We supply benchtop equipment to cable assembly shops. Soldering USB plugs by hand is now their slowest step, so we want to offer an automatic cable soldering machine.

1. It trims, strips and solders the four cores of a data cable to a USB-A plug. The operator only loads the cable and plug and presses a pedal.
2. The cable is 4 mm in diameter, with AWG 26 cores 1 mm over the insulation. The plug's shell is 12 x 4.5 mm, and its cups are 2.5, 2 and 2.5 mm apart.
3. Machine time, without loading, is at most 3.2 s a cable.
4. It stands in 650 x 550 mm of bench, up to 700 mm high, with lamp and leads included.
5. It weighs at most 35 kg, so that two people can lift it.
6. It runs on 220 V single phase, at most 300 W, through a detachable IEC lead, and on shop air at 0.5 to 0.6 MPa.
7. It uses the induction soldering station that our customers already stock: 200 deep, 130 wide, 111 mm high, 3.8 kg, 150 W. Its iron has an 18 mm handle. The station must come out for exchange.
8. It feeds lead-free solder wire of 0.6 to 1.0 mm; 0.8 mm is normal.
9. The hot iron must not drop if air or power fails. One stop control cuts drive power and the air supply.
10. Trimmings, insulation and solder dross are caught, not left on the bench.
11. The plug holder can be changed and returns to its place without setting. Other plug types will follow.
12. We expect to sell 150 a year.

The maker should be a general machinery builder with sheet metal, machining, welding and assembly of its own, and regular suppliers for castings, mouldings, grinding, springs, coating, electronics and catalogue automation parts.

**Design reasoning**

**What the cable needs**

The cores must be cut to one length, bared, laid on four cups and heated together. I estimate 180 N to trim four cores and 80 N to cut round their insulation. Soldering needs only a few newtons, but evenly on all four joints. The cutting and soldering forces therefore get separate frames.

**Moving the cable, not the tools**

The cores must point the same way at both stations, and the cable trails toward the operator. A turntable would swing the cable round with it. Moving the tools past a fixed cable means shifting about 3.2 kg of slides and cylinders with their tubes. A carriage with the cable clamp weighs about 0.85 kg, so I move the cable 100 mm sideways between iron and blades.

The carriage stops at three places: loading, iron and blades. A plain air cylinder has only two ends, so I use a NEMA 17 stepper on a 12 mm ball screw of 10 mm lead. At 0.5 N m and 90% efficiency it gives 2π x 0.5 x 0.9 / 0.010 = 283 N at low speed; I count on 140 N at 250 mm/s. Carriage, screw and rotor together act like about 5 kg, which takes 25 N at 5 m/s². Two 10 mm shafts with four ball bushings guide the carriage over 120 mm.

A bore 10 cylinder closes an acetal jaw on the cable with at least 33 N. The cores are pushed through Vs into 0.9 mm comb slots, which pinch their 1 mm insulation and keep their order.

**Trim and strip in one stroke**

Two blade pairs work together. One pair passes and trims; the other stops 0.4 mm apart, the diameter of a solid AWG 26 conductor. A 1.6 mm blade and a 4.5 mm spacer set 6.1 mm of bare wire. Separate strokes would need another cylinder and at least 0.2 s.

The trimming blade leads by 1.2 mm, so the two cuts follow each other and the peak is 180 N. A bore 25 cylinder with a 10 mm rod gives 0.785 x (625 - 100) x 0.5 = 206 N, only 14% more, which friction and blunt edges would soon use up. Bore 32 with a 12 mm through rod gives 345 N. Bed, wall and roof form a C-frame that keeps this force off the base. At 0.6 MPa a stalled blade loads the frame with 414 N, up to 89 mm from the wall's middle. That puts about 45 MPa into the 44 x 14 mm wall where the bed's screws and the pull rod's hole weaken it, well under the 275 MPa or so at which 6061-T6 yields. A normal cut gives about 20 MPa, which even tripled at the holes' edges stays under the fatigue strength of about 95 MPa.

The trimming edge lies 47.5 mm ahead of the piston rod, so cutting puts 180 x 0.0475 = 8.6 N m on the ram's miniature ball block; a jam at the stripping edge, 53.6 mm ahead, would put 22 N m on it. A size 12 long block is usually rated near 36 N m static. The whole frame then draws back 10 mm and pulls the insulation off, while a presser holds the cores in the comb with up to 75 N at 0.5 MPa; I size the comb's seat for 121 N, the full bore at 0.6 MPa. The blades are hardened O1 on hollow dowels, ground to a fixed distance from their holes, so their edges need no setting after a change; only the trimming pair's 0.04 mm of play must be shimmed again if a new upper blade differs in thickness.

**Iron and plug on one rail**

Separate guides for iron and plug would have to be aligned to each other. I put both on one 20 mm profile rail. The upper block carries the iron, solder nozzle and comb arm, and rises 75 mm to clear the work. The lower block lifts the plug 10 mm, moved by two 5 mm cylinders in series. The comb arm's Vs gather the cores into 1.1 mm slots over the cups.

The iron's cylinder could push with 132 N, far too much for a plug. Its stroke nut stops the rod, and a spring carries the last 1.5 mm. At 1.4 N/mm and 3 mm preload the spring gives 4.2 N on landing and 6.3 N at the end. With about 2.3 N of weight, the four joints share 6.5 to 8.6 N. The nest arm, 10 mm thick and 38 mm wide over most of its 73 mm free length, bends about 0.006 mm under that.

The nest is phenolic, which draws less heat from the cups than metal. It sits on two dowels and two screws, with the dowels off centre so that it fits one way only.

**Solder, dross and scrap**

A knurled wheel and a sprung, grooved wheel push the wire. The groove leaves wire from 0.5 to 1.2 mm standing proud, and the nozzle's bore is 1.4 mm. Each joint set gets 10 mm of wire, which takes 10 / 27 = 0.37 s at full speed, partly during the slide's descent. Grooves in the iron tip part it between the cups.

One air nozzle blows the tip clean into a cup with brass wool. Another clears insulation from between the blades. Trimmings fall through the base into a bin on magnets. Solder that drips under the iron would fall through a second window onto the bench, so a dish hangs below that one, also on two magnets. It is apart from the bin, where hot drops would land on plastic insulation, and of galvanised steel, as they would burn paint.

**Base, sheet and plate**

The base is 9.5 mm aluminium, 357 x 564 mm, about 5.2 kg before holes. Steel of equal stiffness would be 6.6 mm thick, so 8 mm from stock: 12.6 kg, and a machine of about 38 kg. Aluminium keeps it under 35 kg.

At 150 a year I avoid moulds and castings. Cabinet, guard and tray are laser-cut steel, folded and coated. Most brackets and blocks are milled from 6061-T6 plate. Column, carriage plate and nest arm are each located by two dowels, one in a hole and the other in a slot, so their spacing need not be exact. The edges of hood, door and guard are brushed by hand, which takes bench time.

**Power, air and leads**

A 24 V, 150 W supply feeds about 92 W: 70 for drivers and dump valve, 13.5 for nine coils, and 9 for screen and lamp. With the supply's own losses and the station's 150 W, the machine draws about 255 W.

The latching stop drops two relays in series. They cut the stepper drivers and the valve that feeds all air. Pilot check plates hold slide, iron, presser and blade ram up when pressure goes. They check only the lifting lines: plates for both lines would also lock in the air that drives these tools down, and keep their force on a finger after the stop. Tubes to the slide and carriage run in loops sized for their strokes, and the iron's lead arches over the column.

**Building and servicing it**

The base lies on an open stand so that screws can enter from below. Blade head, carriage axis and column are built on the bench, and pins or dowels in the base set their places. Valves, cabinet, feeder and station follow; the feet go in last. The rear door opens the electrics. To exchange the station, one removes a single stop block and unplugs the iron's lead in front and the mains cord behind the door.

**Check against the brief**

- Work and plug: the layout suits the given cable and cups. The operator only loads and presses the pedal, but the cable must come with its jacket cut back, which the buyer has yet to confirm. Joint quality, the grip during stripping and the 0.4 mm blade gap are to be tested; the gap leaves no room around a solid conductor, and a stranded one, about 0.48 mm across, would be nicked unless the stroke nut is set for a wider gap.
- Machine time: 1.1 s carriage, 0.45 s clamp and stripping, 0.6 s slide, 0.65 s iron, so 2.8 s by estimate. To be tested, above all the short dwell. The cover that the guarding needs must shut and open again in the 0.4 s that is left. A longer dwell would eat into that, so the 3.2 s isn't shown until both are timed together. Loading comes on top and will set the real output.
- Space: met without the new guarding, about 574 x 485 x 610 mm with the lamp and the iron's lead loop, which leaves 76 mm of length for the mains and pedal plugs. That cover and screens take none of this length is still to be checked.
- Mass: met without the new guarding, about 31 kg, which leaves nearly 4 kg for it; what it will weigh is still to be worked out.
- Supply: met, about 255 of the 300 W at 220 V, through a C14 inlet for a detachable lead, with cylinders sized at 0.5 MPa.
- Station: met; 130 mm wide and 111 mm high, it slides out forward through an opening of 136 x 135 mm, and the iron's clamp is bored for the 18 mm handle.
- Wire: met for 0.6 to 1.0 mm by size; feeding is to be tested.
- Failure and stop: the stop cuts drives and air, and the check plates hold the iron up if the supply fails; holding time is to be tested, and so is how far a tool on its way down still runs while its driving air vents. Without their plates, presser and blade ram could sink on a finger under the blades. Trapped air stays in the lifting lines of slide, iron, presser and ram until the plates' buttons are pressed, and then the tool sinks. As the plates sit on the valve island, a torn tube would still drop the iron, so the cylinders of slide and iron need pilot check valves at their own lifting ports.
- Scrap: met by layout. Trimmings, insulation and the dross blown off the tip have catchers, and how well the jets clear them is to be tested. Solder that drips under the iron falls through a window of 51 x 53 mm into the dish, which is 53 x 55 mm inside and so reaches 1 mm past the window on every side.
- Plug change: the nest goes back on its dowels without setting, but both stand in round holes, so one hole must become a slot, as in the carriage plate, and the fit from nest to nest is to be tested. Other plugs will also need their own comb, comb arm and tip.
- Volume: the processes suit 150 a year; not costed.

I accept one weak spot: the lamp must be bent aside to change the spool. Another stays open. The carriage has no encoder, so lost steps show only at home, when comb arm and iron may already have come down on cores that lie beside their cups. It needs an encoder, or a sensor at the iron's place, before release.

A third I don't accept either: the pedal leaves both hands free near open blades and a 315 °C tip, so the machine needs a risk assessment, and more guarding, before sale. Fixed screens must close off the blades except where the carriage passes with its tubes and cable, and a shield on the slide must keep fingers off the tip, which waits 107 mm above the plug. A clear cover must shut off the loading place and that passage when the pedal is pressed, too gently to hurt a hand and with a slot for the travelling cable, and a switch must allow a cycle only while it is shut.

Still to be worked out are the guarding's weight, the cover's drive, force and time, the gaps that carriage, tubes and cable need in the screens, and a shield that leaves the tip open to its air nozzle and the dross cup. The model that follows doesn't yet have this guarding, so safe use is missed, and that holds up its release.

design.py (build123d, millimetres) builds the pieces and their assembly, and ends with product, the parts list, where each made piece names the folder of its shop programs. Its other words: bodies: what moves as one, the first standing still; joins: how the copies of a body hold; joints: a tree, each at 0 in the pose drawn; stops: copies that meet at the end of a range; couples: gears, screws, belts and cables; springs: their two ends; cables: drawn only; order: each copy with the way it comes from, and how far; show: about six seconds of the product at work; yearly: how many are made in a year; spec: the ratings, loads, sizes and flows of such a product; drives: what moves each axis; tools: tool points with their payload; unit: two parts of one bought reducer or screw. Part 1 of 5:

FILE: design.py
"""Benchtop machine that trims and strips the cores of a data cable and solders them to a USB plug."""

from functools import cache
from itertools import product as every
from math import atan2, cos, degrees, radians, sin, tan
from typing import NamedTuple

from build123d import *


X, Y, Z = Vector(1, 0, 0), Vector(0, 1, 0), Vector(0, 0, 1)
UP, DOWN = (Align.CENTER, Align.CENTER, Align.MIN), (Align.CENTER, Align.CENTER, Align.MAX)


def pair(apart, middle=0):
    return middle - apart / 2, middle + apart / 2


def row(count, pitch, middle=0):
    return tuple(middle + (k - (count - 1) / 2) * pitch for k in range(count))


def spots(x, y, z):
    """A hole pattern: every combination of the given coordinates."""
    return [Vector(p) for p in every(*(v if isinstance(v, tuple) else (v,) for v in (x, y, z)))]


def facing(point, way):
    """A place at point whose z axis looks along way."""
    way = Vector(way)
    return Plane(point, x_dir=Y if abs(way.X) > 0.9 else X - way * way.X, z_dir=way).location


def carried(points, place, into=Pos()):
    """The pattern of the piece at place, in the frame of the piece that it is screwed to."""
    return [(into.inverse() * place * Pos(p)).position for p in points]


def shifted(points, by):
    return [p + by for p in points]


# ---- Threads (ISO 261, ISO 273) and sheet gauges
PITCH = {3: 0.5, 4: 0.7, 5: 0.8, 6: 1, 8: 1.25, 10: 1.5, 16: 2}
TAP_DRILL = {3: 2.5, 4: 3.3, 5: 4.2, 6: 5, 8: 6.8, 16: 14}
CLEARANCE = {3: 3.4, 4: 4.5, 5: 5.5, 6: 6.6, 8: 9}
COUNTERBORE = {3: 6.5, 4: 8, 5: 9.5, 6: 11}
SINK = {3: 3.5, 4: 4.5, 5: 5.5, 6: 6.5}
CLINCH = {3: (4.2, 6.3, 1.5), 4: (5.4, 7.9, 2), 5: (6.4, 8.7, 2)}  # shank, body, height
STANDOFF_D = {3: 4.2, 4: 7.1}
LEAD_IN, MILL_R, DOWEL_GRIP = 0.5, 3.5, 0.02  # a hole that keeps a dowel is reamed under size by the grip
DOWEL_SLOT, SLOT_PLAY = 1, 0.02  # of two dowels one stands in a slot, this much longer and wider than itself, which takes up their spacing
SHEET, THIN, STOUT = 1.52, 1.21, 3.04
BEND = 2 * SHEET  # outside radius of a bend
SEAM = 0.2
EDGE_CHAMFER = 0.3  # on the cut edges of the large painted pieces

# ---- Base
DECK, BASE_T, BASE_X, BASE_L, BASE_R = 85, 9.53, (-20, 337), 564, 8
BASE = Pos(0, 0, DECK)
FOOT_SPOTS = spots((20, 292), pair(490, BASE_L / 2), 0)
FOOT_D, FOOT_RIM, FOOT_CONE, FOOT_STUD = 80, 10, 25, 16
STUD_L = DECK - FOOT_CONE - 0.5  # it ends just under the base's top
FOOT_CAP_AT, FOOT_CAP, FOOT_CAP_POCKET = BASE * Pos(FOOT_SPOTS[2]), (44, 26, 8), (18, 4)  # over the stud among the mains leads
FOOT_CAP_SPOTS = spots(pair(32), 0, FOOT_CAP[2])
DROP_WINDOWS = ((35, 86), (365, 418)), ((140, 184), (394, 423))  # for solder drips and for the stripper's scrap
KEY_HOLE, DATUM_D, DATUM_L = 9, 5, 12  # for a key to the nest arm's screws; pins that blocks and rail are pushed against

# ---- Cabinet, about its corner on the base
CAB_D, CAB_W, CAB_H, CAB_KNEE, CAB_SLOPE = 340, 174, 310, 216, 90
CAB_STEP, CAB_WIDE, CAB_FLANGE, CAB_FIX = 200, 228, 18, 11
CAB_BACK = CAB_D - SHEET
BAY_Y, BAY_H, SHELF_L, SHELF_LIP = (19, 155), 135, 208, 15
BAY_GROMMET_AT, BAY_GROMMET_D = Vector(SHELF_L, 107, 40), 40  # it passes the station's IEC 60320 C13 plug
CORD_D, CORD_CLIP_OFF, CORD_CLIP_T = 6, 9, 1.2
CORD_CLIP_AT = BAY_GROMMET_AT + (0, CORD_CLIP_OFF, 70)
FUSE_AT, FUSE_D, FUSE_L = Vector(CAB_D, 62, 20), 12, 32
CAB_FOOT_SPOTS = spots((60, 310), CAB_FIX, 0) + spots(100, CAB_W - CAB_FIX, 0) + spots(270, CAB_WIDE - CAB_FIX, 0)
DOOR_SPOTS = spots(CAB_BACK, (CAB_FIX, CAB_WIDE - CAB_FIX), (50, 260))
VENT, VENT_SPOTS = (60, 5), spots(0, pair(80, CAB_WIDE / 2), row(5, 12, 60) + row(5, 12, 250))
SLOPE_ANGLE = degrees(atan2(CAB_H - CAB_KNEE, CAB_SLOPE))
SCREEN_PLANE = Plane((CAB_SLOPE / 2, CAB_W / 2, (CAB_H + CAB_KNEE) / 2), x_dir=-Y, z_dir=Z.rotate(Axis.Y, -SLOPE_ANGLE))
SCREEN, SCREEN_CUT, SCREEN_GLASS, SCREEN_T, SCREEN_DEPTH = (140, 86), (132, 80), (128, 60), 5, 32
SCREEN_CLIPS = [Rot(0, 0, a) * Pos(x, SCREEN_CUT[1] / 2 - 0.2, -SHEET) for a in (0, 180) for x in pair(90)]
BUTTON_AT, ROCKER_AT, ROCKER_CUT = Vector(0, 123, 175), Vector(0, 52, 175), (22, 30)
INLET_AT, INLET_CUT, INLET_PITCH, PEDAL_AT = Vector(310, 0, 28), (27.5, 20), 40, Vector(270, 0, 28)  # IEC 60320 C14; GX16
INLET_SPOTS = spots(pair(INLET_PITCH, INLET_AT.X), 0, INLET_AT.Z)
SUPPLY_AT, SUPPLY_SIZE = Vector(273, SHEET, 142), (110, 199, 50)
SUPPLY_SPOTS, SPARE_SPOTS = [Vector(224, 0, 59), Vector(322, 0, 213)], [Vector(228, 0, 215), Vector(223, 0, 52), Vector(318, 0, 54)]
TERMINALS_AT, TERMINALS_PITCH, TERMINAL_BLOCKS, TERMINAL_H = Vector(179, SHEET, 175), 42, row(7, 6.2), 42
TERMINAL_SPOTS = spots(TERMINALS_AT.X, 0, pair(TERMINALS_PITCH, TERMINALS_AT.Z))
EARTH_AT, LAMP_AT, ROOF_GROMMET_AT = Vector(133, 47, CAB_H), Vector(254, 214, CAB_H), Vector(171, 161, CAB_H)
DOOR_EARTH_AT, BASE_EARTH_AT, LUG_L, LUG_D = Vector(CAB_BACK, 90, 165), Vector(260, 135, 0), 14, 4
WALL_GROMMET_AT, WALL_GROMMET_D, ROOF_GROMMET_D = Vector(CAB_STEP, 198, 70), 26, 12

# ---- Component plate
PANEL_W, PANEL_Z, PANEL_FLANGE, PANEL_STANDOFF = 112, (25, 275), 15, 20
PANEL_AT = Pos(277, CAB_WIDE - SHEET - PANEL_STANDOFF, DECK)
PANEL_SPOTS = spots(pair(80), 0, (PANEL_Z[0] + 8, PANEL_Z[1] - 8))
DRIVER, DRIVER_PITCH, DRIVER_EAR, DRIVER_LEVELS = (86, 55, 21), 79, 3, (65, 130)
DRIVER_SPOTS = spots(pair(DRIVER_PITCH), 0, DRIVER_LEVELS)
BOARD, BOARD_T, BOARD_PITCH, BOARD_LEVEL, STANDOFF = (100, 90), 1.6, (91, 81), 212, 8
BOARD_HOLES = spots(pair(BOARD_PITCH[0]), pair(BOARD_PITCH[1]), 0)
BOARD_PLUGS = {"supply": (-33, -37), "stop": (-17, -38), "carriage driver": (6, -38), "feed driver": (27, -38), "dump valve": (40, -6), "lamp": (-42, -8), "controller": (-16, 37),
               "valves": (25, 37), "home": (-39, 24), "slide": (-28, 24), "iron": (-18, 24), "blades": (-8, 24), "pedal": (2, 24)}
BOARD_AT = PANEL_AT * facing((0, THIN - STANDOFF, BOARD_LEVEL), -Y)
STANDOFF_SPOTS = spots(pair(BOARD_PITCH[0]), THIN, pair(BOARD_PITCH[1], BOARD_LEVEL))

# ---- Soldering station
STATION_AT, STATION, STATION_FEET, STATION_LEAN = Pos(1, CAB_W / 2, DECK), (200, 130, 100), 4, 17
STATION_FACE = Plane((0, 0, STATION_FEET), x_dir=-Y, z_dir=(-X).rotate(Axis.Y, STATION_LEAN))
STATION_KEYS, STATION_DISPLAY, STATION_SWITCH, STATION_SOCKET = spots(row(3, 15, 4), 48, 0), (4, 74), (-37, 29), (42, 32)
STATION_SCREWS, STATION_TRIMMER = spots(pair(STATION[1] - 10), (5, 93), 0), Vector(41, 57, 0)
STATION_PLUG_AT, STATION_PLUG_L = BASE * facing((STATION_AT.position.X + STATION[0], BAY_GROMMET_AT.Y, BAY_GROMMET_AT.Z), X), (30, 48)
STOP_AT, STOP = Pos(-8, 85, DECK), (17, 25, 18)

# ---- Guard and tray
GUARD_AT, GUARD_H, GUARD_CHAMFER, GUARD_LIP = Pos(0, BASE_L + SEAM + SHEET, DECK), 47, 23, 18
GUARD_WINDOW_X, GUARD_RAIL, GUARD_ARMS = (10, 235), 55, (144, 235)
GUARD_SEAM = 0.5  # between the nose and each cheek
GUARD_SPOTS = spots((BASE_X[0] + 8, BASE_X[1] - 8), (-55, -125), -BASE_T - SHEET)
TRAY_AT, TRAY = Pos(-19, 278, DECK), (86, 150, 40)
TRAY_SPOTS = spots(14, pair(126), SHEET)
TRAY_PLUGS = [(x, y, a) for x, turns in ((25, (8, 172, -6, 188, 4, 176)), (-6, (184, -8, 174, 7, 186, -4))) for y, a in zip(row(6, 18), turns)]

# ---- The work: a USB-A plug (shell 12 x 4.5, cups 2 and 2.5 apart) and its four cores
IRON_X, IRON_Y, CORE_Z, CORE_D, CORES = 62, 413, DECK + 51, 1, (-3.5, -1, 1, 3.5)
USB, USB_SHELL_L, USB_TAIL, USB_RIB = (12, 4.5), 18, (10, 9, 2.5), 0.5
CORE_GAPS = tuple((a + b) / 2 for a, b in zip(CORES, CORES[1:]))
CUP_Z, CONDUCTOR_D, CORE_SQUEEZE = CORE_Z - CORE_D / 2, 0.4, 0.25  # AWG 26

# ---- Strokes
CARRIAGE_RANGE, LOADING, CLAMP_STROKE, SLIDE_STROKE, LIFT_STROKE = (-20, 100), -17, 15, 75, 5
IRON_LANDS, IRON_OVERRUN, FLOAT_TRAVEL = 22, 1.5, 6  # the tip lands on the joints, and the rod runs on against the float spring
IRON_STROKE = IRON_LANDS + IRON_OVERRUN
PRESS_STROKE, BLADE_STROKE, PULL_STROKE, LEVER_LIFT = 20, 10, 10, 4


class Guide(NamedTuple):
    """A profile rail with its ball block."""
    rail_w: float
    rail_h: float
    pitch: float
    screw: int
    seat: float
    block_w: float
    block_l: float
    height: float
    gap: float
    holes: tuple
    tap: float

    def rail_spots(self, count, z=0):
        return spots(0, row(count, self.pitch), z)

    def block_spots(self, z=0):
        return spots(pair(self.holes[0]), pair(self.holes[1]), z)


HGH20 = Guide(20, 17.5, 60, 5, 9, 44, 77.5, 30, 4.6, (32, 36), 6)
MGN12 = Guide(12, 8, 25, 3, 3.5, 27, 45.4, 13, 3, (20, 20), 3.5)
MGN9 = Guide(9, 6.5, 20, 3, 3, 20, 39.9, 10, 2, (15, 16), 3)


class Air(NamedTuple):
    """A compact cylinder. The rod leaves the face z = 0 downward; out is how far it is extended, reach where the piece on its end begins."""
    bore: float
    side: float
    length: float
    rod: float
    stroke: float
    out: float
    reach: float
    thread: int
    pitch: float
    nut_gap: float | None = None
    nut: tuple = (16, 28, 13)  # diameter, length, and the rod left above it
    lock: float = 0  # thread left bare for a lock nut and for setting
    tapped: bool = False  # the rod's thread is female
    fine: float | None = None  # the pitch of the rod's thread, if it isn't coarse

    @property
    def bolt(self):
        """The body's mounting thread, as on SDA cylinders."""
        return 5 if self.bore <= 20 else 6

    def bolt_spots(self, z=0):
        return spots(pair(self.pitch), pair(self.pitch), z)

    def ports(self):
        return spots(-self.side / 2, 0, (PORT_IN, self.length - PORT_IN))


PORT_IN, PORT_DEPTH, CAP, BOLT_DEPTH, BOLT_SINK, ROD_THREAD, PLAY = 7, 4.5, 5, 14, 1.5, 10, 0.06
SLIDE_AIR = Air(20, 34, 120, 8, SLIDE_STROKE, 0, 18, 6, 24, lock=6)
IRON_AIR = Air(20, 34, 58, 8, 25, 0, 30, 4, 24, IRON_STROKE, tapped=True)
UPPER_AIR = Air(20, 34, 54, 8, LIFT_STROKE, LIFT_STROKE, 26, 6, 24, 0, (16, 26, 6), lock=5)
LOWER_AIR = Air(25, 40, 37, 10, LIFT_STROKE, LIFT_STROKE, 21, 8, 28, lock=6)
BLADE_AIR = Air(32, 44, 56, 12, 15, 0, 40, 10, 34, BLADE_STROKE, (24, 32, 12), fine=1.25)  # rod end M10 x 1.25, as on SDA32 and in ISO 21287
PULL_AIR = Air(20, 34, 34, 8, PULL_STROKE, PULL_STROKE, 22, 6, 24, lock=5)
FLOW_EYE, FLOW_SOCKET, FLOW_L = 9, 19, 28

# ---- Column, about the rail's centre line on the upright's face
COLUMN_X, RAIL_Y = 96, 318
COLUMN = Pos(COLUMN_X, RAIL_Y, DECK)
UPRIGHT_T, UPRIGHT_Y, UPRIGHT_H = 12, (-113, 18), 317
UPRIGHT_SPOTS, UPRIGHT_DOWELS = spots(UPRIGHT_T / 2, row(3, 54, -47), 0), spots(UPRIGHT_T / 2, pair(54, -47), 0)
COLUMN_DOWEL, KEYSEAT_D, KEYSEAT_DEPTH = 5, 25, 8  # the dowel by the rail stands in a hole, the other in a keyseat along the foot
GUSSET_Y, GUSSET, GUSSET_LAND, GUSSET_LEVELS = -87, (60, 12, 135), 18, (40, 103)
GUSSET_AT = COLUMN * Pos(UPRIGHT_T, GUSSET_Y, 0)
GUSSET_SPOTS = spots((20, 48), 0, 0)
RAIL_L, RAIL_HOLES = 310, 5
RAIL_AT = COLUMN * facing((0, 0, 158), -X)
BLOCK_X = COLUMN_X - HGH20.height

# ---- Main slide
SLIDE_Z, SLIDE_T, SLIDE_Y, SLIDE_SPAN, SLIDE_LEG, SLIDE_SLOT = DECK + 170, 8, (-23, 32), (-37, 41), (11, -58), 6
SLIDE_AT = Pos(BLOCK_X, RAIL_Y, SLIDE_Z)
SLIDE_SPOTS = spots(-SLIDE_T, pair(HGH20.holes[0]), pair(HGH20.holes[1]))
SLIDE_TOP_SPOTS = spots(-SLIDE_T / 2, row(3, 15), SLIDE_SPAN[1])
AIR_X, SLIDE_AIR_Y, IRON_AIR_Y, TOP_T = 70, 266, 379, 10
TOP_Z = SLIDE_Z + SLIDE_SPAN[1]
TOP_AT, TOP_WING, TOP_NOTCH = Pos(AIR_X, RAIL_Y, TOP_Z), (-50, 34, 85), (6, 14)
SLIDE_AIR_AT = Pos(AIR_X, SLIDE_AIR_Y, TOP_Z + TOP_T)
IRON_AIR_AT = Pos(AIR_X, IRON_AIR_Y, TOP_Z + TOP_T) * Rot(0, 0, 180)
EYE_L, EYE_D, EYE_W, EYE_BORE, SPACER_D = 30, 18, 9, 6, 12  # PHS6 rod end
EYE_AT = SLIDE_AIR_AT * Pos(0, 0, -SLIDE_AIR.reach - EYE_L)
SPACER_L = COLUMN_X - AIR_X - EYE_W / 2

# ---- Iron
IRON_AT = Pos(IRON_X, IRON_Y, CUP_Z + CONDUCTOR_D + IRON_LANDS)  # it lands with the bare conductors pressed on the cups
TIP, SLEEVE_D, HANDLE_D, IRON_LEVELS = (10, 4, 17), 10.5, 18, (62, 74, 148, 217, 252)
TIP_GROOVE, IRON_BAND, IRON_COLLAR = (0.9, 1), 6, (21, 112, 4)  # the grooves part the solder between the cups
IRON_RAIL_L, IRON_RAIL_HOLES = 95, 5
IRON_RAIL_AT = SLIDE_AT * facing((-SLIDE_T / 2, SLIDE_Y[1], -10), Y)
BRACKET_Y, BRACKET_Z = RAIL_Y + SLIDE_Y[1] + MGN9.height, DECK + 157
BRACKET_AT = Pos(IRON_X, BRACKET_Y, BRACKET_Z)
BRACKET_W, BRACKET_T, BRACKET_DROP, CLAMP_H, CLAMP_SLIT, CLAMP_PITCH, CAP_L = 34, 9.5, 22, 14, 1, 25, 14
WASHER_T, SLIDE_WASHER_T, BIG_WASHER_T = 0.8, 1, 1.6
BRACKET_TOP = TOP_Z + TOP_T - IRON_AIR.reach - WASHER_T - FLOAT_TRAVEL - BRACKET_Z
FLOAT_SCREW, FLOAT_HEAD, FLOAT_BORE = (5, 20, 8), (9, 4), 7.5  # shoulder, its length and the thread's
FLOAT_D, FLOAT_WIRE, FLOAT_FIT, FLOAT_FREE = 7, 0.7, 15, 18  # 1.4 N/mm: with the iron's weight, 6.5 N on landing and 8.5 N at the stroke's end
FLOAT_AT = IRON_AIR_AT * Pos(0, 0, -IRON_AIR.reach - WASHER_T)
BRACKET_SPOTS = spots(pair(MGN9.holes[0]), BRACKET_T, pair(MGN9.holes[1]))
CAP_AT = Pos(IRON_X, IRON_Y, BRACKET_Z + BRACKET_TOP - CLAMP_H / 2)
CAP_SPOTS = spots(pair(CLAMP_PITCH), CAP_L, 0)

# ---- Nozzle arm
POST_X, POST_T, POST_W, POST_L, ARM_T = 30, 12, 14, 157, 12
ARM_AT, ARM_X, ARM_L, ARM_DROP = Pos(POST_X, IRON_Y, TOP_Z + TOP_T), (-10, 16), 58, 26
ARM_SPOTS = spots(0, (-45, -25), ARM_T)
POST_AT = ARM_AT * Pos(0, 0, ARM_T)
POST_SPOTS, POST_HOLDER_SPOTS, POST_LEG_SPOTS = spots(-POST_T, 0, (-10, -30)), spots(-POST_T, 0, (-132, -151)), spots(-POST_T / 2, -POST_W / 2, (-124, -142))
HOLDER_AT, HOLDER_T, HOLDER_H, HOLDER_FOOT, HOLDER_SLOT = Pos(POST_X - POST_T, IRON_Y, DECK + 47), 9, 74, 28.5, (33, 64)
NOZZLE_D, NOZZLE_WALL, NOZZLE_L, NOZZLE_X, NOZZLE_MOUTH = 3, 0.8, 50, -16, (2.7, 60)
NOZZLE_LEVELS, SOLDER_DOSE = (5, 25), 10  # the lower one lays this length of wire across all four cups, 0.4 above the conductors
NOZZLE_LOCK_SPOTS = spots(POST_T / 2, POST_W / 2, NOZZLE_LEVELS)
LEG_RISE, LEG_T, LEG_H, LEG_FOOT, LEG_PAD = 5, 14, 59, (17, 15), 11
LEG_AT = Pos(POST_X, IRON_Y - POST_W / 2, CORE_Z + LEG_RISE)
FINGER_T, FINGER_H, FINGER_NOSE, FINGER_SLOT, FINGER_TEETH = 0.91, 19, (8, 7), 1.1, (2.5, 1.5, 0.2)  # teeth: reach below the cores' axis, length of the V, flat at the tip
FINGER_AT = Pos(IRON_X, IRON_Y - POST_W / 2 + LEG_PAD, CORE_Z)
FINGER_SPOTS = spots(pair(7, -22.5), FINGER_T, 12)

# ---- Nest lift
LIFT_X, LIFT_Y, LIFT_BLOCK_Z, NEST_ARM_Z, NEST_ARM_T, COUPLER_L = 65, 228, DECK + 48, DECK + 12, 10, 33
LIFT_Z = NEST_ARM_Z + NEST_ARM_T
LOWER_AIR_AT = Pos(LIFT_X, LIFT_Y, LIFT_Z + LOWER_AIR.length) * Rot(0, 0, 90) * Rot(180, 0, 0)
COUPLER_Z = LIFT_Z + LOWER_AIR.length + LOWER_AIR.reach
UPPER_AIR_AT = Pos(LIFT_X, LIFT_Y, COUPLER_Z + COUPLER_L + UPPER_AIR.reach) * Rot(0, 0, 90)
LIFT_HEAD_AT = Pos(LIFT_X, LIFT_Y, UPPER_AIR_AT.position.Z + UPPER_AIR.length)
LIFT_HEAD_W, LIFT_HEAD_T = 40, 10
LIFT_HEAD_SPOTS = spots(COLUMN_X - LIFT_X, pair(24), LIFT_HEAD_T / 2)
LIFT_AT, LIFT_T, LIFT_TOP, RIB = Pos(BLOCK_X, RAIL_Y, LIFT_BLOCK_Z), 12, 37, (12, 9, 16)
LIFT_SPOTS = spots(-LIFT_T, pair(HGH20.holes[0]), pair(HGH20.holes[1]))
LIFT_FOOT_SPOTS = spots((-6.5, -18), 0, LIFT_Z - LIFT_BLOCK_Z)
LIFT_FOOT_DOWELS = spots(-LIFT_T / 2, pair(17), LIFT_Z - LIFT_BLOCK_Z)
LIFT_DOWEL, LIFT_DOWEL_DEPTH = 3, 7  # the dowel toward the nest stands in a hole, the other in a slot
NEST_ARM_AT, NEST_ARM_X, NEST_ARM_NECK = Pos(BLOCK_X, RAIL_Y, NEST_ARM_Z), (-25, 22), (-64, 28)
NEST, NEST_BLOCK_H, NEST_Y = (34, 32), 11, IRON_Y - 13
NEST_BLOCK_AT = Pos(IRON_X, NEST_Y, LIFT_Z)
NEST_AT, NEST_H = NEST_BLOCK_AT * Pos(0, 0, NEST_BLOCK_H), CUP_Z - 2 * LIFT_STROKE - LIFT_Z - NEST_BLOCK_H
NEST_BLOCK_SPOTS = spots(0, pair(20), 0)
NEST_SPOTS, NEST_DOWELS = spots(pair(24), -2, NEST_H), spots(pair(24), 12.5, 0)  # it goes on one way only
PLUG_FRONT = NEST[1] / 2 - USB_SHELL_L - USB_TAIL[1]
POCKET, POCKET_RELIEF, POCKET_LIP, POCKET_RIM = (USB[0] + 0.2, USB_SHELL_L + 0.3), 3.7, (USB_TAIL[0] + 0.4, 3), 0.8
MAGNET, MAGNET_AT = (5, 2), Vector(0, PLUG_FRONT + USB_SHELL_L / 2, NEST_H - USB_TAIL[2])

# ---- Carriage axis, about the ball screw
AXIS_Y, AXIS_H, AXIS_W, CARRIAGE_X = 467, 22, 82, 85
SHAFT_D, SHAFT_APART, SHAFT_DROP, BUSH = 10, 54, 6, (19, 29)  # LM10UU
CARRIAGE_AT, CARRIAGE_L, CARRIAGE_H = Pos(CARRIAGE_X, AXIS_Y, DECK + AXIS_H), 58, 38
KEEPER_Z = BUSH[0] / 2 - SHAFT_DROP + 3.7  # a washer laps over the end of each bushing
SCREW_D, SCREW_LEAD, NUT_D, NUT_L, NUT_FLANGE, NUT_PCD = 12, 10, 24, 40, (40, 30, 8), 32  # SFU1210
NUT_SPOTS = spots(CARRIAGE_L / 2, pair(NUT_PCD * sin(radians(45))), pair(NUT_PCD * sin(radians(45))))
BEARING, BEARING_RINGS, SHOULDER_D = (8, 22, 7), (12.5, 12.6), 18.5  # 608
BUFFER, END_H, FRONT_T, REAR_T, MOTOR_BLOCK = (15, 15), 40, 14, 18, (8, 56, 43)
BUFFER_GRIP, BEARING_NIP = 0.3, 0.15  # the rear pair stands proud by the nip, so that the retainer bears on it
BEARING_FLOAT = 0.5  # the front bearing slides in its H7 seat, this far off the floor
FRONT_X = CARRIAGE_X - CARRIAGE_L / 2 + CARRIAGE_RANGE[0] - BUFFER[1]
REAR_X = CARRIAGE_X + CARRIAGE_L / 2 + CARRIAGE_RANGE[1] + BUFFER[1]
MOTOR_X = 288
FRONT_AT, REAR_AT, MOTOR_BLOCK_AT = (Pos(x, AXIS_Y, DECK) for x in (FRONT_X - FRONT_T / 2, REAR_X + REAR_T / 2, MOTOR_X - MOTOR_BLOCK[0] / 2))
END_SPOTS, MOTOR_BLOCK_SPOTS = spots(0, pair(34), 0), spots(0, pair(46), 0)
SHAFT_SPOTS = spots(0, pair(SHAFT_APART), AXIS_H - SHAFT_DROP)
SHAFT_L = REAR_X + REAR_T - FRONT_X + FRONT_T
RETAINER, RETAINER_SPOTS = (42, 28), spots(0, pair(32), 0)
RETAINER_AT = Pos(REAR_X + REAR_T + BEARING_NIP, AXIS_Y, DECK + AXIS_H)
LOCKNUT = (14, 6.5)  # RN8
SCREW_L, SCREW_END = REAR_X + REAR_T + BEARING_NIP - 2 * BEARING[2] - FRONT_X, (7, 6, 11)  # locknut thread; drive end and its length
COUPLING, COUPLING_LOCK, SHAFT_FLAT = (20, 25), 4.5, 0.5
SENSOR_X, SENSOR_L, SENSOR_GAP, SENSOR_OUT, SENSOR_BRACKET = 44, 30, 1, 10, (30, 22, 32)  # it looks at the carriage's side, and switches 8 before the buffers
SENSOR_AT = facing((SENSOR_X, AXIS_Y + AXIS_W / 2 + SENSOR_GAP, DECK + AXIS_H), Y)
SENSOR_BRACKET_AT, SENSOR_SPOTS = Pos(SENSOR_X, SENSOR_AT.position.Y + SENSOR_OUT, DECK), spots(pair(18), 15, SHEET)
NEMA, NEMA_L, NEMA_PILOT, NEMA_SHAFT, NEMA_OUTLET = 42, 48, 22, (5, 22), 6  # NEMA 17
NEMA_SPOTS = spots(pair(31), pair(31), 0)
CARRIAGE_MOTOR_AT = facing((MOTOR_X, AXIS_Y, DECK + AXIS_H), -X)
COUPLING_AT = facing((MOTOR_X - NEMA_SHAFT[1] - COUPLING[1] / 2 + 1, AXIS_Y, DECK + AXIS_H), X)
COUPLING_FLATS = [Vector(SCREW_END[1] / 2 - SHAFT_FLAT, 0, COUPLING_LOCK), Vector(NEMA_SHAFT[0] / 2 - SHAFT_FLAT, 0, COUPLING[1] - COUPLING_LOCK)]
TABLE_AT, TABLE_T = CARRIAGE_AT * Pos(0, 0, CARRIAGE_H / 2), 8
TABLE_SPOTS, TABLE_DOWELS = spots(pair(42), pair(49), TABLE_T), spots(0, pair(70), 0)
TABLE_DOWEL = 4  # the dowel by the comb stands in a hole, the other in a slot
TABLE_EDGE_SPOTS = spots(-AXIS_W / 2, row(3, 7, -25), TABLE_T / 2)  # for the cable rests of other plug types
TABLE_Z = DECK + AXIS_H + CARRIAGE_H / 2 + TABLE_T
COMB_AT, COMB, COMB_TOOTH = Pos(IRON_X, AXIS_Y - AXIS_W / 2, TABLE_Z - TABLE_T), (24, 5.5), (2.5, 2.5, 12)
COMB_SLOT, COMB_MOUTH = CORE_D - 0.1, (1.8, 60)  # the slots pinch the cores, which are pushed in through a V
COMB_VEE = COMB_MOUTH[0] / 2 / tan(radians(COMB_MOUTH[1] / 2))
COMB_SPOTS = spots(pair(15), -COMB[1], TABLE_T / 2)
CLAMP_Y, CABLE_D, CLAMP_AXIS = 455, 4, 7.5
ANVIL_AT, ANVIL, ANVIL_POST = Pos(IRON_X - CABLE_D / 2, CLAMP_Y, TABLE_Z), (10, 24, 4), (4.5, 14)
ANVIL_SPOTS = spots(-ANVIL[0] / 2, pair(7), ANVIL[2])
JAW_X, JAW = IRON_X + CABLE_D / 4 + CLAMP_STROKE, (12, 24, 14)
JAW_AT = Pos(JAW_X, CLAMP_Y, TABLE_Z + CLAMP_AXIS)
CLAMP_AIR_AT, CLAMP_AIR, CLAMP_BORE, CLAMP_ROD, CLAMP_CHAMBER = Pos(97, CLAMP_Y, TABLE_Z + CLAMP_AXIS), (58, 18), 10, 4, (30, 6)
CLAMP_AIR_SPOTS, CLAMP_PORTS = [Vector(6, 5.3, CLAMP_AXIS), Vector(22, -5.3, CLAMP_AXIS)], spots((16, 52), CLAMP_AIR[1] / 2, 0)

# ---- Stripping head
HEAD_X, HEAD_Y = IRON_X + CARRIAGE_RANGE[1], 385
CHEEK, CHEEK_APART = (10, 40, 170), 64
CHEEK_PLACES = [Pos(x, HEAD_Y, DECK) for x in pair(CHEEK_APART, HEAD_X)]
CHEEK_SPOTS = spots(0, pair(22, -CHEEK[1] / 2), 0)
BRIDGE_AT, BRIDGE = Pos(HEAD_X, HEAD_Y, DECK + 105), (CHEEK_APART + CHEEK[0], 10, 75)
BRIDGE_SPOTS = spots(pair(CHEEK_APART), BRIDGE[1], (20, 55))
PRESS_AIR, PRESS_BORE, PRESS_ROD, PRESS_GUIDES, PRESS_PLATE, PRESS_NUT = (64, 33, 53), 16, 8, (46, 10), (62, 24, 10), (24, 28, 4)  # guided, bore 16
PRESS_AIR_AT = Pos(HEAD_X, HEAD_Y + BRIDGE[1] + PRESS_AIR[1] / 2, DECK + 112)
PRESS_AIR_SPOTS, PRESS_SINK = spots(pair(26), PRESS_AIR[1] / 2, pair(30, PRESS_AIR[2] / 2)), 6
PRESS_PORTS = spots(PRESS_AIR[0] / 2, 4, (10, 43))
SHOE_AT, SHOE, SHOE_LIP = PRESS_AIR_AT * Pos(0, 0, -PRESS_PLATE[2]), (58, 6), (5, 17)
SHOE_SPOTS = spots(pair(48), -3, -SHOE[1])
PRESSER_AT, PRESSER = SHOE_AT * Pos(0, PRESS_PLATE[1] / 2, -SHOE[1]), (30, 3.42)
PRESSER_H = PRESSER_AT.position.Z - CUP_Z - (CORE_D - CORE_SQUEEZE) - PRESS_STROKE
PRESSER_SPOTS = spots(pair(12), PRESSER[1], -6)
MINI_RAIL_L, MINI_RAIL_HOLES = 70, 3
PULL_RAIL_AT, BED_AT = Pos(HEAD_X, 357, DECK), Pos(HEAD_X, 364, DECK + MGN12.height)
FRAME_W, BED_T, BED_POST, WALL_Y, WALL_T, WALL_H, ROOF_T = 44, 18, (16, 35), 334, 14, 92, 10
BED_SINK, BED_CHUTE, ROOF_W = 5, (13, 21, 5), 48  # the chute's width, depth and corner
WALL_AT = Pos(HEAD_X, WALL_Y, DECK + MGN12.height)
WALL_SPOTS, WALL_TOP_SPOTS = spots(pair(28), -WALL_T, BED_T / 2), spots(pair(28), -WALL_T / 2, WALL_H)
ROOF_AT = WALL_AT * Pos(0, 0, WALL_H)
BLADE_AIR_OUT = 28
BLADE_AIR_AT = ROOF_AT * Pos(0, BLADE_AIR_OUT, ROOF_T) * Rot(0, 0, 90)
BLADE_RAIL_AT = WALL_AT * facing((0, 0, 55), Y)
RAM, RAM_ARM_T, RAM_FLANGE_T = (36, 32), 12, 7  # the flange stands 2 clear of the piston rod
RAM_AT = Pos(HEAD_X, WALL_Y + MGN12.height, BLADE_AIR_AT.position.Z - BLADE_AIR.reach - RAM_ARM_T / 2)
RAM_SPOTS = spots(pair(MGN12.holes[0]), RAM_FLANGE_T, pair(MGN12.holes[1]))
BLADE_W, BLADE_BACK, BLADE_T, BLADE_HOLE, BLADE_PITCH, BLADE_BEVEL, BLADE_RAMP = 36, 6, 1.6, 8, 24, 25, (4, 1.5)
BLADE_DOWEL, BLADE_DOWEL_IN, BLADE_BORE = (4.2, 6, 12), 5, 6.02  # each pack hangs on two hollow dowels
BLADE_SPACER, BLADE_SHIM = (9, 4.5), 0.2  # the shims are chosen at assembly to give the play between the blades
TRIM_Y, BLADE_PLAY, TRIM_OVERLAP = IRON_Y - 3.5, 0.04, 1.2
STRIP_Y = TRIM_Y + BLADE_T + BLADE_SPACER[1]
LOWER_EDGE = CUP_Z - 0.1  # the cores pass over it
UPPER_EDGE = LOWER_EDGE + CONDUCTOR_D + BLADE_STROKE
UPPER_PACK_SPOTS = spots(pair(BLADE_PITCH, HEAD_X), TRIM_Y - BLADE_T, UPPER_EDGE + BLADE_HOLE)
LOWER_PACK_SPOTS = spots(pair(BLADE_PITCH, HEAD_X), TRIM_Y + BLADE_PLAY, LOWER_EDGE - BLADE_HOLE)
PULL_LEVEL, PULL_BRACKET = 25, (48, 10, 45)
PULL_BRACKET_AT = Pos(HEAD_X, WALL_Y - WALL_T - PULL_AIR.reach, DECK)
PULL_AIR_AT = PULL_BRACKET_AT * Plane((0, 0, PULL_LEVEL), x_dir=-Z, z_dir=-Y).location
PULL_BRACKET_SPOTS = spots(pair(39), PULL_BRACKET[1] / 2, 0)
JET_AT, JET_W, JET_L, JET_Z = CHEEK_PLACES[1] * Pos(0, 0, 56) * Rot(0, -25, 0), 12, 34, (-6, 13)  # its jet runs down between the blades
JET_AXIS, JET_TIP = Vector(0, TRIM_Y + BLADE_T + BLADE_SPACER[1] / 2 - HEAD_Y, 8.5), 9
BIN, BIN_EAR, POT = (100, 56, 36), 22, (16, 4.5, 6)  # the pot magnet's diameter, height and stud
BIN_AT, POT_SPOTS = Pos(HEAD_X, 410, DECK - BASE_T - POT[1] - BIN[2]), spots(pair(BIN[0] + BIN_EAR), 0, BIN[2])
DISH = (58, 56, 20)  # for solder drips; it is turned so that its ears clear the bin's
DISH_AT = Pos(*(sum(v) / 2 for v in DROP_WINDOWS[0]), DECK - BASE_T - POT[1] - DISH[2]) * Rot(0, 0, 90)
DISH_SPOTS = spots(pair(DISH[0] + BIN_EAR), 0, DISH[2])

# ---- Dross catcher
DROSS_AT, DROSS_SIDE, DROSS_L, DROSS_BORE, DROSS_SPOUT, DROSS_SPIGOT = Pos(104, IRON_Y, DECK + 73), 34, 19, 19, (25, 12), (24, 10)
DROSS_SPOTS, DROSS_LOCK = spots(7, pair(24), DROSS_SIDE / 2), Vector(DROSS_SPIGOT[1] / 2, DROSS_SIDE / 2, 0)
DROSS_FLOOR, DROSS_SIEVE, DROSS_VENT, WOOL_L = 3, (6, 6.5, 4.5), 18, 20  # the air leaves through brass wool, a ring of holes and the box's back
HANGER_AT, HANGER_H, HANGER_L = Pos(HEAD_X - BRIDGE[0] / 2, IRON_Y, DROSS_AT.position.Z + DROSS_SIDE / 2), 31, 49
HANGER_SPOTS = spots(0, (-41, HEAD_Y + BRIDGE[1] / 2 - IRON_Y), 23)

# ---- Air supply
VALVES, VALVE_PITCH, MANIFOLD, VALVE, COIL_L, FITTING = 9, 15, (137, 58, 24), (14.4, 50, 24), 24, (9, 12)
MANIFOLD_AT, MANIFOLD_SPOTS, MANIFOLD_INLET, VALVE_PORTS = Pos(256, 275, DECK), spots(pair(110), 0, 0), Vector(-34, MANIFOLD[1] / 2, 12), pair(16)
LIVE_PORT = 1  # the port that has air while the coil is off
CHECKED_VALVES, VALVE_PLATE, UNION = (2, 3, 4, 5), 12, (22, 10)  # plates under the valves of blades, slide, iron, presser and blow; the union's height and pitch
DUMP_AT, DUMP, DUMP_SWITCH = Pos(MANIFOLD_AT.position.X + MANIFOLD_INLET.X, 372, DECK), (36, 44, 28), (16, 16, 14)
DUMP_SPOTS, DUMP_SWITCH_AT = [Vector(-13, -16, DUMP[2]), Vector(13, 16, DUMP[2])], Vector(6, -10, DUMP[2])
DUMP_INLET, DUMP_OUTLET = Vector(-6, 8, DUMP[2]), Vector(0, -DUMP[1] / 2, MANIFOLD_INLET.Z)
REGULATOR_AT, REGULATOR, REGULATOR_OUT, GAUGE = Pos(290, 262, DECK + 229), 40, 34, (42, 38, 22)
REGULATOR_SPOTS = spots(pair(32), -REGULATOR_OUT + 2, 40)

# ---- Solder feeder: x runs along the wire toward the spool, y = 0 is the back of the feed head
ROOF_Z = DECK + CAB_H
STAND_AT, STAND_W, STAND_X, MOTOR_LEG, SPOOL_LEG = Pos(179, 125.5, ROOF_Z), 41, (-72, 73), (53, 90), (44, 106)
STAND_SPOTS = spots(0, pair(19), STOUT)
FEED_TILT = 30
FEED_AT = STAND_AT * Pos(STAND_X[0] + MOTOR_LEG[0] / 2, STAND_W / 2, 46.5) * Rot(0, -FEED_TILT, 0)
FEED_MOTOR_AT = FEED_AT * facing((0, -STOUT, 0), Y)
FRAME_X, FRAME_Z, FRAME_H, FRAME_TAB = (-26, 37), (-24, 40), 24, (-21, -5)
WIRE_D, WIRE_Y, WHEEL_D, WHEEL_Y, WHEEL_LOCK, PINCH_D, PINCH_W = 0.8, 13, 12, (4, 18), 7, 12, 6
WIRE_Z, PINCH_Z, PINCH_GROOVE = (WHEEL_D + WIRE_D) / 2, (WHEEL_D + PINCH_D) / 2, 0.5  # wire from 0.5 to 1.2 stands proud of the groove
PIVOT, PIVOT_D, PIVOT_L = Vector(24, 0, 28), STANDOFF_D[4], 10
LEVER_Y, LEVER_NOSE, LEVER_NOSE_Y = (4.5, PIVOT_L - 0.2), ((-22, -8.5), (18, 27)), 19
PIN_D, PIN_L, PIN_IN, PIN_Z, PIN_SLOT = 4, 40, 12, 22, 4.6
SPRING_X, SPRING_D, SPRING_WIRE, SPRING_SEAT, SPRING_FIT, SPRING_FREE = -13, 4.8, 0.7, 1.5, 9.5, 11
THUMB_D, THUMB_H, THUMB_THREAD, THUMB_TIP = 8, 9, 11.5, (3, 3)
SPRING_Z = LEVER_NOSE[1][1] - SPRING_SEAT
WHEEL_PIN, WHEEL_PIN_L = (4, 5, 8), PINCH_W + 0.4  # shank, journal, head
GUIDE_BORE, GUIDE_MOUTH, GUIDE_COLLAR, INLET_GUIDE, OUTLET_GUIDE = 1.5, 3, (8, 2), (25, 9), (14, 20)  # lengths inside and outside the frame
OUTLET_BORE, OUTLET_NECK, OUTLET_SPIGOT = 2, 4.8, (3, 6)
SPOOL_D, SPOOL_W, SPOOL_FLANGE, SPOOL_CORE, SPOOL_WOUND, SPOOL_RECESS = 70, 68, 3, 26, 38, (21, 8)
AXLE_D, AXLE_COLLAR, AXLE_SPIGOT = 10, (16, 4), 1.5
AXLE_AT = STAND_AT * facing((STAND_X[1] - SPOOL_LEG[0] / 2, STOUT - STAND_W / 2, 83), Y)
AXLE_L = AXLE_COLLAR[1] + SPOOL_W - SPOOL_RECESS[1] + 0.5

# ---- Lamp, about its root
NECK_D, LAMP_D, LAMP_L, LAMP_SWITCH = 9.5, 33, 76, 36
NECK_PATH = [(0, 0, 20), (-17, 12, 82), (-43, 29, 127), (-71, 60, 170), (-104, 99, 203), (-142, 152, 207), (-165, 198, 182), (-179, 235, 145), (-184, 247, 109)]
LAMP_AIM = Vector(-0.07, 0.05, -1).normalized()

# ---- What is bolted through the base from below: thread and places
BOLTED_FROM_BELOW = {
    "Cabinet screw": (4, carried(CAB_FOOT_SPOTS, BASE)),
    "Column screw": (6, carried(UPRIGHT_SPOTS, COLUMN) + carried(GUSSET_SPOTS, GUSSET_AT)),
    "End block screw": (5, carried(END_SPOTS, FRONT_AT) + carried(END_SPOTS, REAR_AT)),
    "Motor block screw": (4, carried(MOTOR_BLOCK_SPOTS, MOTOR_BLOCK_AT)),
    "Cheek screw": (5, [p for place in CHEEK_PLACES for p in carried(CHEEK_SPOTS, place)]),
    "Pull bracket screw": (4, carried(PULL_BRACKET_SPOTS, PULL_BRACKET_AT)),
    "Manifold screw": (4, carried(MANIFOLD_SPOTS, MANIFOLD_AT)),
    "Base earth screw": (4, carried([BASE_EARTH_AT], BASE)),
}
DATUM_SPOTS = [*(p for place in (FRONT_AT, REAR_AT) for p in carried([(AXIS_W + DATUM_D) / 2 * Y], place)),
               *(p for place in CHEEK_PLACES for p in carried([(-CHEEK[1] - DATUM_D / 2) * Y], place)),
               *carried(spots((MGN12.rail_w + DATUM_D) / 2, pair(2 * MGN12.pitch), 0), PULL_RAIL_AT)]


# ======== Features


def bar(x, y, z, mode=Mode.ADD):
    """A rectangular boss or cut between the given limits."""
    with Locations(Pos(*(sum(v) / 2 for v in (x, y, z)))):
        Box(*(abs(v[1] - v[0]) for v in (x, y, z)), mode=mode)


def boss(points, way, d, length, mode=Mode.ADD):
    with Locations(*(facing(p, way) for p in points)):
        Cylinder(d / 2, length, align=UP, mode=mode)


def drill(points, face, d, depth):
    """Holes into the face that looks along face."""
    boss(points, -face, d, depth, Mode.SUBTRACT)


def tap(points, face, m, depth):
    """Blind tapped holes; the tap drill goes three pitches deeper."""
    drill(points, face, m, depth)
    drill(points, face, TAP_DRILL[m], depth + 3 * PITCH[m])


def counterbore(points, face, m, depth, sink=None):
    drill(points, face, CLEARANCE[m], depth)
    drill(points, face, COUNTERBORE[m], sink or SINK[m])


def ream(points, face, d, depth):
    """Reamed or bored seats with a lead-in."""
    drill(points, face, d, depth)
    with Locations(*(facing(p, -face) for p in points)):
        Cone(d / 2 + LEAD_IN, d / 2, LEAD_IN, align=UP, mode=Mode.SUBTRACT)


def dowel_slot(at, d, depth):
    """A slot along y with a lead-in, in a face that looks down."""
    for grow, deep, taper in ((0, depth, 0), (2 * LEAD_IN, LEAD_IN, 45)):
        with BuildSketch(Plane(at)) as section:
            SlotCenterToCenter(DOWEL_SLOT, d + SLOT_PLAY + grow, rotation=90)
        extrude(section.sketch, deep, taper=taper, mode=Mode.SUBTRACT)


def cut_edges(part):
    """Where the laser's cut meets the two faces of a sheet."""
    def through(edge):
        return abs(edge.length - SHEET) < 0.001

    rims = [edge for face in part.faces() if face.edges().filter_by(through) for edge in face.edges()]
    return part.edges().filter_by(lambda edge: edge in rims and not through(edge))


def outline(*corners, mode=Mode.ADD):
    """A polygon in the open sketch; a corner (u, v, r) is rounded."""
    face = Face(Wire.make_polygon([c[:2] for c in corners]))
    for u, v, r in (c for c in corners if len(c) > 2):
        face = face.fillet_2d(r, [face.vertices().sort_by_distance((u, v, 0))[0]])
    add(face, mode=mode)


def inside_of(points, t):
    """The line that runs t to the left of a polyline."""
    points = [Vector(p) for p in points]
    left = [Z.cross((b - a).normalized()) for a, b in zip(points, points[1:])]
    return [p + (a + b) * (t / (1 + a.dot(b))) for p, a, b in zip(points, [left[0], *left], [*left, left[-1]])]


def strip(points, t=SHEET):
    """The section of bent sheet that lies left of a polyline; the inside radius is one thickness."""
    near, far = [Vector(p) for p in points], inside_of(points, t)
    turns = [(b - a).cross(c - b).Z > 0 for a, b, c in zip(near, near[1:], near[2:])]
    sides = [[(line[0].X, line[0].Y), *((p.X, p.Y, 2 * t if left == outer else t) for p, left in zip(line[1:], turns)), (line[-1].X, line[-1].Y)]
             for line, outer in ((near, True), (far, False))]
    outline(*sides[0], *reversed(sides[1]))


def across(y):
    """The x-z sketch plane at y; it looks toward -y."""
    return Plane.XZ.offset(-y)


def along(x):
    """The y-z sketch plane at x; it looks toward +x."""
    return Plane.YZ.offset(x)


def turned(*corners, mode=Mode.ADD):
    """A profile of (radius, z) revolved about z."""
    with BuildSketch(Plane.XZ) as profile:
        outline(*corners)
    revolve(profile.sketch, Axis.Z, mode=mode)


def hexagon(flats, z0, z1, mode=Mode.ADD):
    with BuildSketch(Plane.XY.offset(z0)) as section:
        RegularPolygon(flats / 2, 6, major_radius=False)
    extrude(section.sketch, z1 - z0, mode=mode)


# ======== Standard parts


@cache
def make_cap_screw(m, length):
    head, key = {3: (5.5, 2.5), 4: (7, 3), 5: (8.5, 4), 6: (10, 5), 8: (13, 6)}[m]
    with BuildPart() as screw:
        turned((0, -length), (0.38 * m, -length), (m / 2, 0.12 * m - length), (m / 2, 0), (head / 2, 0), (head / 2, 0.9 * m), (head / 2 - 0.1 * m, m), (0, m))
        hexagon(key, 0.45 * m, m, Mode.SUBTRACT)
    return screw.part


@cache
def make_button_screw(m, length):
    head, high, key = {3: (5.7, 1.65, 2), 4: (7.6, 2.2, 2.5)}[m]
    with BuildPart() as screw:
        turned((0, -length), (0.38 * m, -length), (m / 2, 0.12 * m - length), (m / 2, 0), (head / 2, 0), (head / 2, 0.15 * high), (0.42 * head, 0.55 * high), (0.26 * head, high), (0, high))
        hexagon(key, 0.3 * high, high, Mode.SUBTRACT)
    return screw.part


@cache
def make_pan_screw(m, length):
    head, high = {3: (5.6, 2.4), 4: (8, 3.1)}[m]
    with BuildPart() as screw:
        turned((0, -length), (0.38 * m, -length), (m / 2, 0.12 * m - length), (m / 2, 0), (head / 2, 0), (head / 2, high, high / 2), (0, high))
        for size in ((m, m / 5), (m / 5, m)):
            bar(pair(size[0]), pair(size[1]), (0.4 * high, high), Mode.SUBTRACT)
    return screw.part


@cache
def make_set_screw(m, length):
    with BuildPart() as screw:
        turned((0, -length), (0.38 * m, -length), (m / 2, 0.12 * m - length), (m / 2, 0), (0, 0))
        hexagon(m / 2, -0.39 * length, 0, Mode.SUBTRACT)
    return screw.part


@cache
def make_nut(m, flats, high):
    with BuildPart() as nut:
        hexagon(flats, 0, high)
        corner, edge = flats / 2 / cos(radians(30)) + 0.1, 0.06 * flats
        turned((m / 2, 0), (flats / 2 - 0.1, 0), (corner, edge), (corner, high - edge), (flats / 2 - 0.1, high), (m / 2, high), mode=Mode.INTERSECT)
    return nut.part


@cache
def make_ring(bore, outside, length):
    with BuildPart() as ring:
        Cylinder(outside / 2, length, align=UP)
        Hole(bore / 2)
    return ring.part


@cache
def make_dowel(d, length):
    with BuildPart() as pin:
        Cylinder(d / 2, length, align=UP)
        chamfer(pin.edges().filter_by(GeomType.CIRCLE), d / 10)
    return pin.part

@cache
def make_clinch_nut(m):
    shank, body, high = CLINCH[m]
    with BuildPart() as nut:
        Cylinder(body / 2, high, align=UP)
        Cylinder(shank / 2, 0.9, align=DOWN)
        Hole(m / 2)
    return nut.part


def make_standard(name):
    """A fastener by its name in the standard."""
    kind, size = name.split()
    m, *rest = (float(v) for v in size.lstrip("M").split("x"))
    screws = {"ISO4762": make_cap_screw, "ISO7380": make_button_screw, "ISO7045": make_pan_screw, "ISO4026": make_set_screw, "ISO2338": make_dowel}
    if kind in screws:
        return screws[kind](m, *rest)
    if kind == "STANDOFF":
        return make_ring(m, STANDOFF_D[m], *rest)
    if kind == "MAGNET":
        return make_dowel(m, *rest)
    if kind == "CLINCH":
        return make_clinch_nut(m)
    if kind == "ISO7089":
        return make_ring(*{4: (4.3, 9, 0.8), 5: (5.3, 10, 1), 6: (6.4, 12, 1.6)}[m])
    return make_nut(m, *{"ISO4032": {3: (5.5, 2.4), 4: (7, 3.2)}, "ISO4035": {5: (8, 2.5), 6: (10, 3), 8: (13, 4), 16: (24, 8)}}[kind][m])


# ======== Base, guard and cabinet


def make_base_plate(chamfered=True):
    def under(points, place):
        return [Vector(p.X, p.Y, 0) for p in carried(points, place)]

    with BuildPart() as plate:
        with BuildSketch():
            outline((BASE_X[0], 0, BASE_R), (BASE_X[1], 0, 2), (BASE_X[1], BASE_L, BASE_R), (BASE_X[0], BASE_L, BASE_R))
            for (x0, x1), (y0, y1) in DROP_WINDOWS:
                outline((x0, y0, BASE_R), (x1, y0, BASE_R), (x1, y1, BASE_R), (x0, y1, BASE_R), mode=Mode.SUBTRACT)
        extrude(amount=-BASE_T)
        drill(FOOT_SPOTS, Z, FOOT_STUD, BASE_T)
        for m, pattern in BOLTED_FROM_BELOW.values():
            drill(under(pattern, Pos()), Z, CLEARANCE[m], BASE_T)
        drill(under(MGN12.rail_spots(MINI_RAIL_HOLES), PULL_RAIL_AT), Z, 3, BASE_T)
        for pattern, place in ((GUARD_SPOTS, GUARD_AT), (TRAY_SPOTS, TRAY_AT), ([Vector()], STOP_AT), (FOOT_CAP_SPOTS, FOOT_CAP_AT), (SENSOR_SPOTS, SENSOR_BRACKET_AT),
                               (DUMP_SPOTS, DUMP_AT), (POT_SPOTS, BIN_AT), (DISH_SPOTS, DISH_AT)):
            drill(under(pattern, place), Z, 4, BASE_T)
        drill(under(LIFT_FOOT_SPOTS, LIFT_AT) + under(LOWER_AIR.bolt_spots(), LOWER_AIR_AT), Z, KEY_HOLE, BASE_T)
        if chamfered:
            chamfer(plate.faces().filter_by(Plane.XY).edges(), EDGE_CHAMFER)
        ream(under(UPRIGHT_DOWELS, COLUMN) + under(DATUM_SPOTS, Pos()), Z, DATUM_D - DOWEL_GRIP, BASE_T)
    return plate.part


def make_foot_cap():
    """Stops the stud and keeps the mains leads off it"""
    with BuildPart() as cap:
        Box(*FOOT_CAP, align=UP)
        fillet(cap.edges().filter_by(Axis.Z), 4)
        drill([Vector()], -Z, *FOOT_CAP_POCKET)
        drill(FOOT_CAP_SPOTS, Z, CLEARANCE[4], FOOT_CAP[2])
    return cap.part


def make_guard(brushed=True):
    """Its cut edges are brushed to a chamfer, up to the reliefs of the bends."""
    x0, x1 = BASE_X[0] - BEND, BASE_X[1] + BEND
    low = -BASE_T - SHEET
    flat_to = -GUARD_CHAMFER - BEND
    with BuildPart() as guard:
        with BuildSketch(Plane.XY.offset(GUARD_H)):
            outline((x0 + BEND, flat_to), (x0 + BEND, -GUARD_ARMS[0]), (GUARD_WINDOW_X[0], -GUARD_ARMS[0], 2), (GUARD_WINDOW_X[0], -GUARD_RAIL, 2),
                    (GUARD_WINDOW_X[1], -GUARD_RAIL, 2), (GUARD_WINDOW_X[1], -GUARD_ARMS[1], 2), (x1 - BEND, -GUARD_ARMS[1]), (x1 - BEND, flat_to))
        extrude(amount=-SHEET)
        with BuildSketch(along(x0 + BEND)):
            strip([(0, low), (0, GUARD_H - GUARD_CHAMFER), (-GUARD_CHAMFER, GUARD_H), (flat_to, GUARD_H)])
        extrude(amount=x1 - x0 - 2 * BEND)
        with BuildSketch(along(x0 + SHEET + GUARD_SEAM)):
            strip([(0, low + BEND), (0, GUARD_H - GUARD_CHAMFER), (BEND - GUARD_CHAMFER, GUARD_H - BEND)])
        extrude(amount=x1 - x0 - 2 * (SHEET + GUARD_SEAM))
        for x, inward, arm in ((x0, 1, GUARD_ARMS[0]), (x1, -1, GUARD_ARMS[1])):
            with BuildSketch(across(flat_to)):
                strip([(x + inward * 2 * BEND, GUARD_H), (x, GUARD_H), (x, low), (x + inward * GUARD_LIP, low)][::inward])
            extrude(amount=arm + flat_to)
            with BuildSketch(along(x)):
                outline((flat_to, low + BEND), (0, low + BEND), (0, GUARD_H - GUARD_CHAMFER), (BEND - GUARD_CHAMFER, GUARD_H - BEND), (flat_to, GUARD_H - BEND))
            extrude(amount=inward * SHEET)
        if brushed:
            chamfer(cut_edges(guard.part).filter_by(lambda edge: abs(edge.center().Y - flat_to) > SEAM), EDGE_CHAMFER)
        drill(GUARD_SPOTS, -Z, CLEARANCE[4], SHEET)
    return guard.part


def make_tray():
    w, l, h = TRAY
    with BuildPart() as tray:
        with BuildSketch(Plane.XZ):
            strip([(-w / 2, h), (-w / 2, 0), (w / 2, 0), (w / 2, h)])
        extrude(amount=l / 2 - BEND, both=True)
        with BuildSketch(Plane.YZ):
            strip([(-l / 2, h), (-l / 2, 0), (l / 2, 0), (l / 2, h)])
        extrude(amount=w / 2 - BEND, both=True)
        for side in (-1, 1):
            bar((side * w / 2, side * (w / 2 - SHEET)), pair(l), (BEND, h))
            bar(pair(w - 2 * SHEET - 2 * SEAM), (side * l / 2, side * (l / 2 - SHEET)), (BEND, h))
        drill(TRAY_SPOTS, Z, CLEARANCE[4], SHEET)
    return tray.part
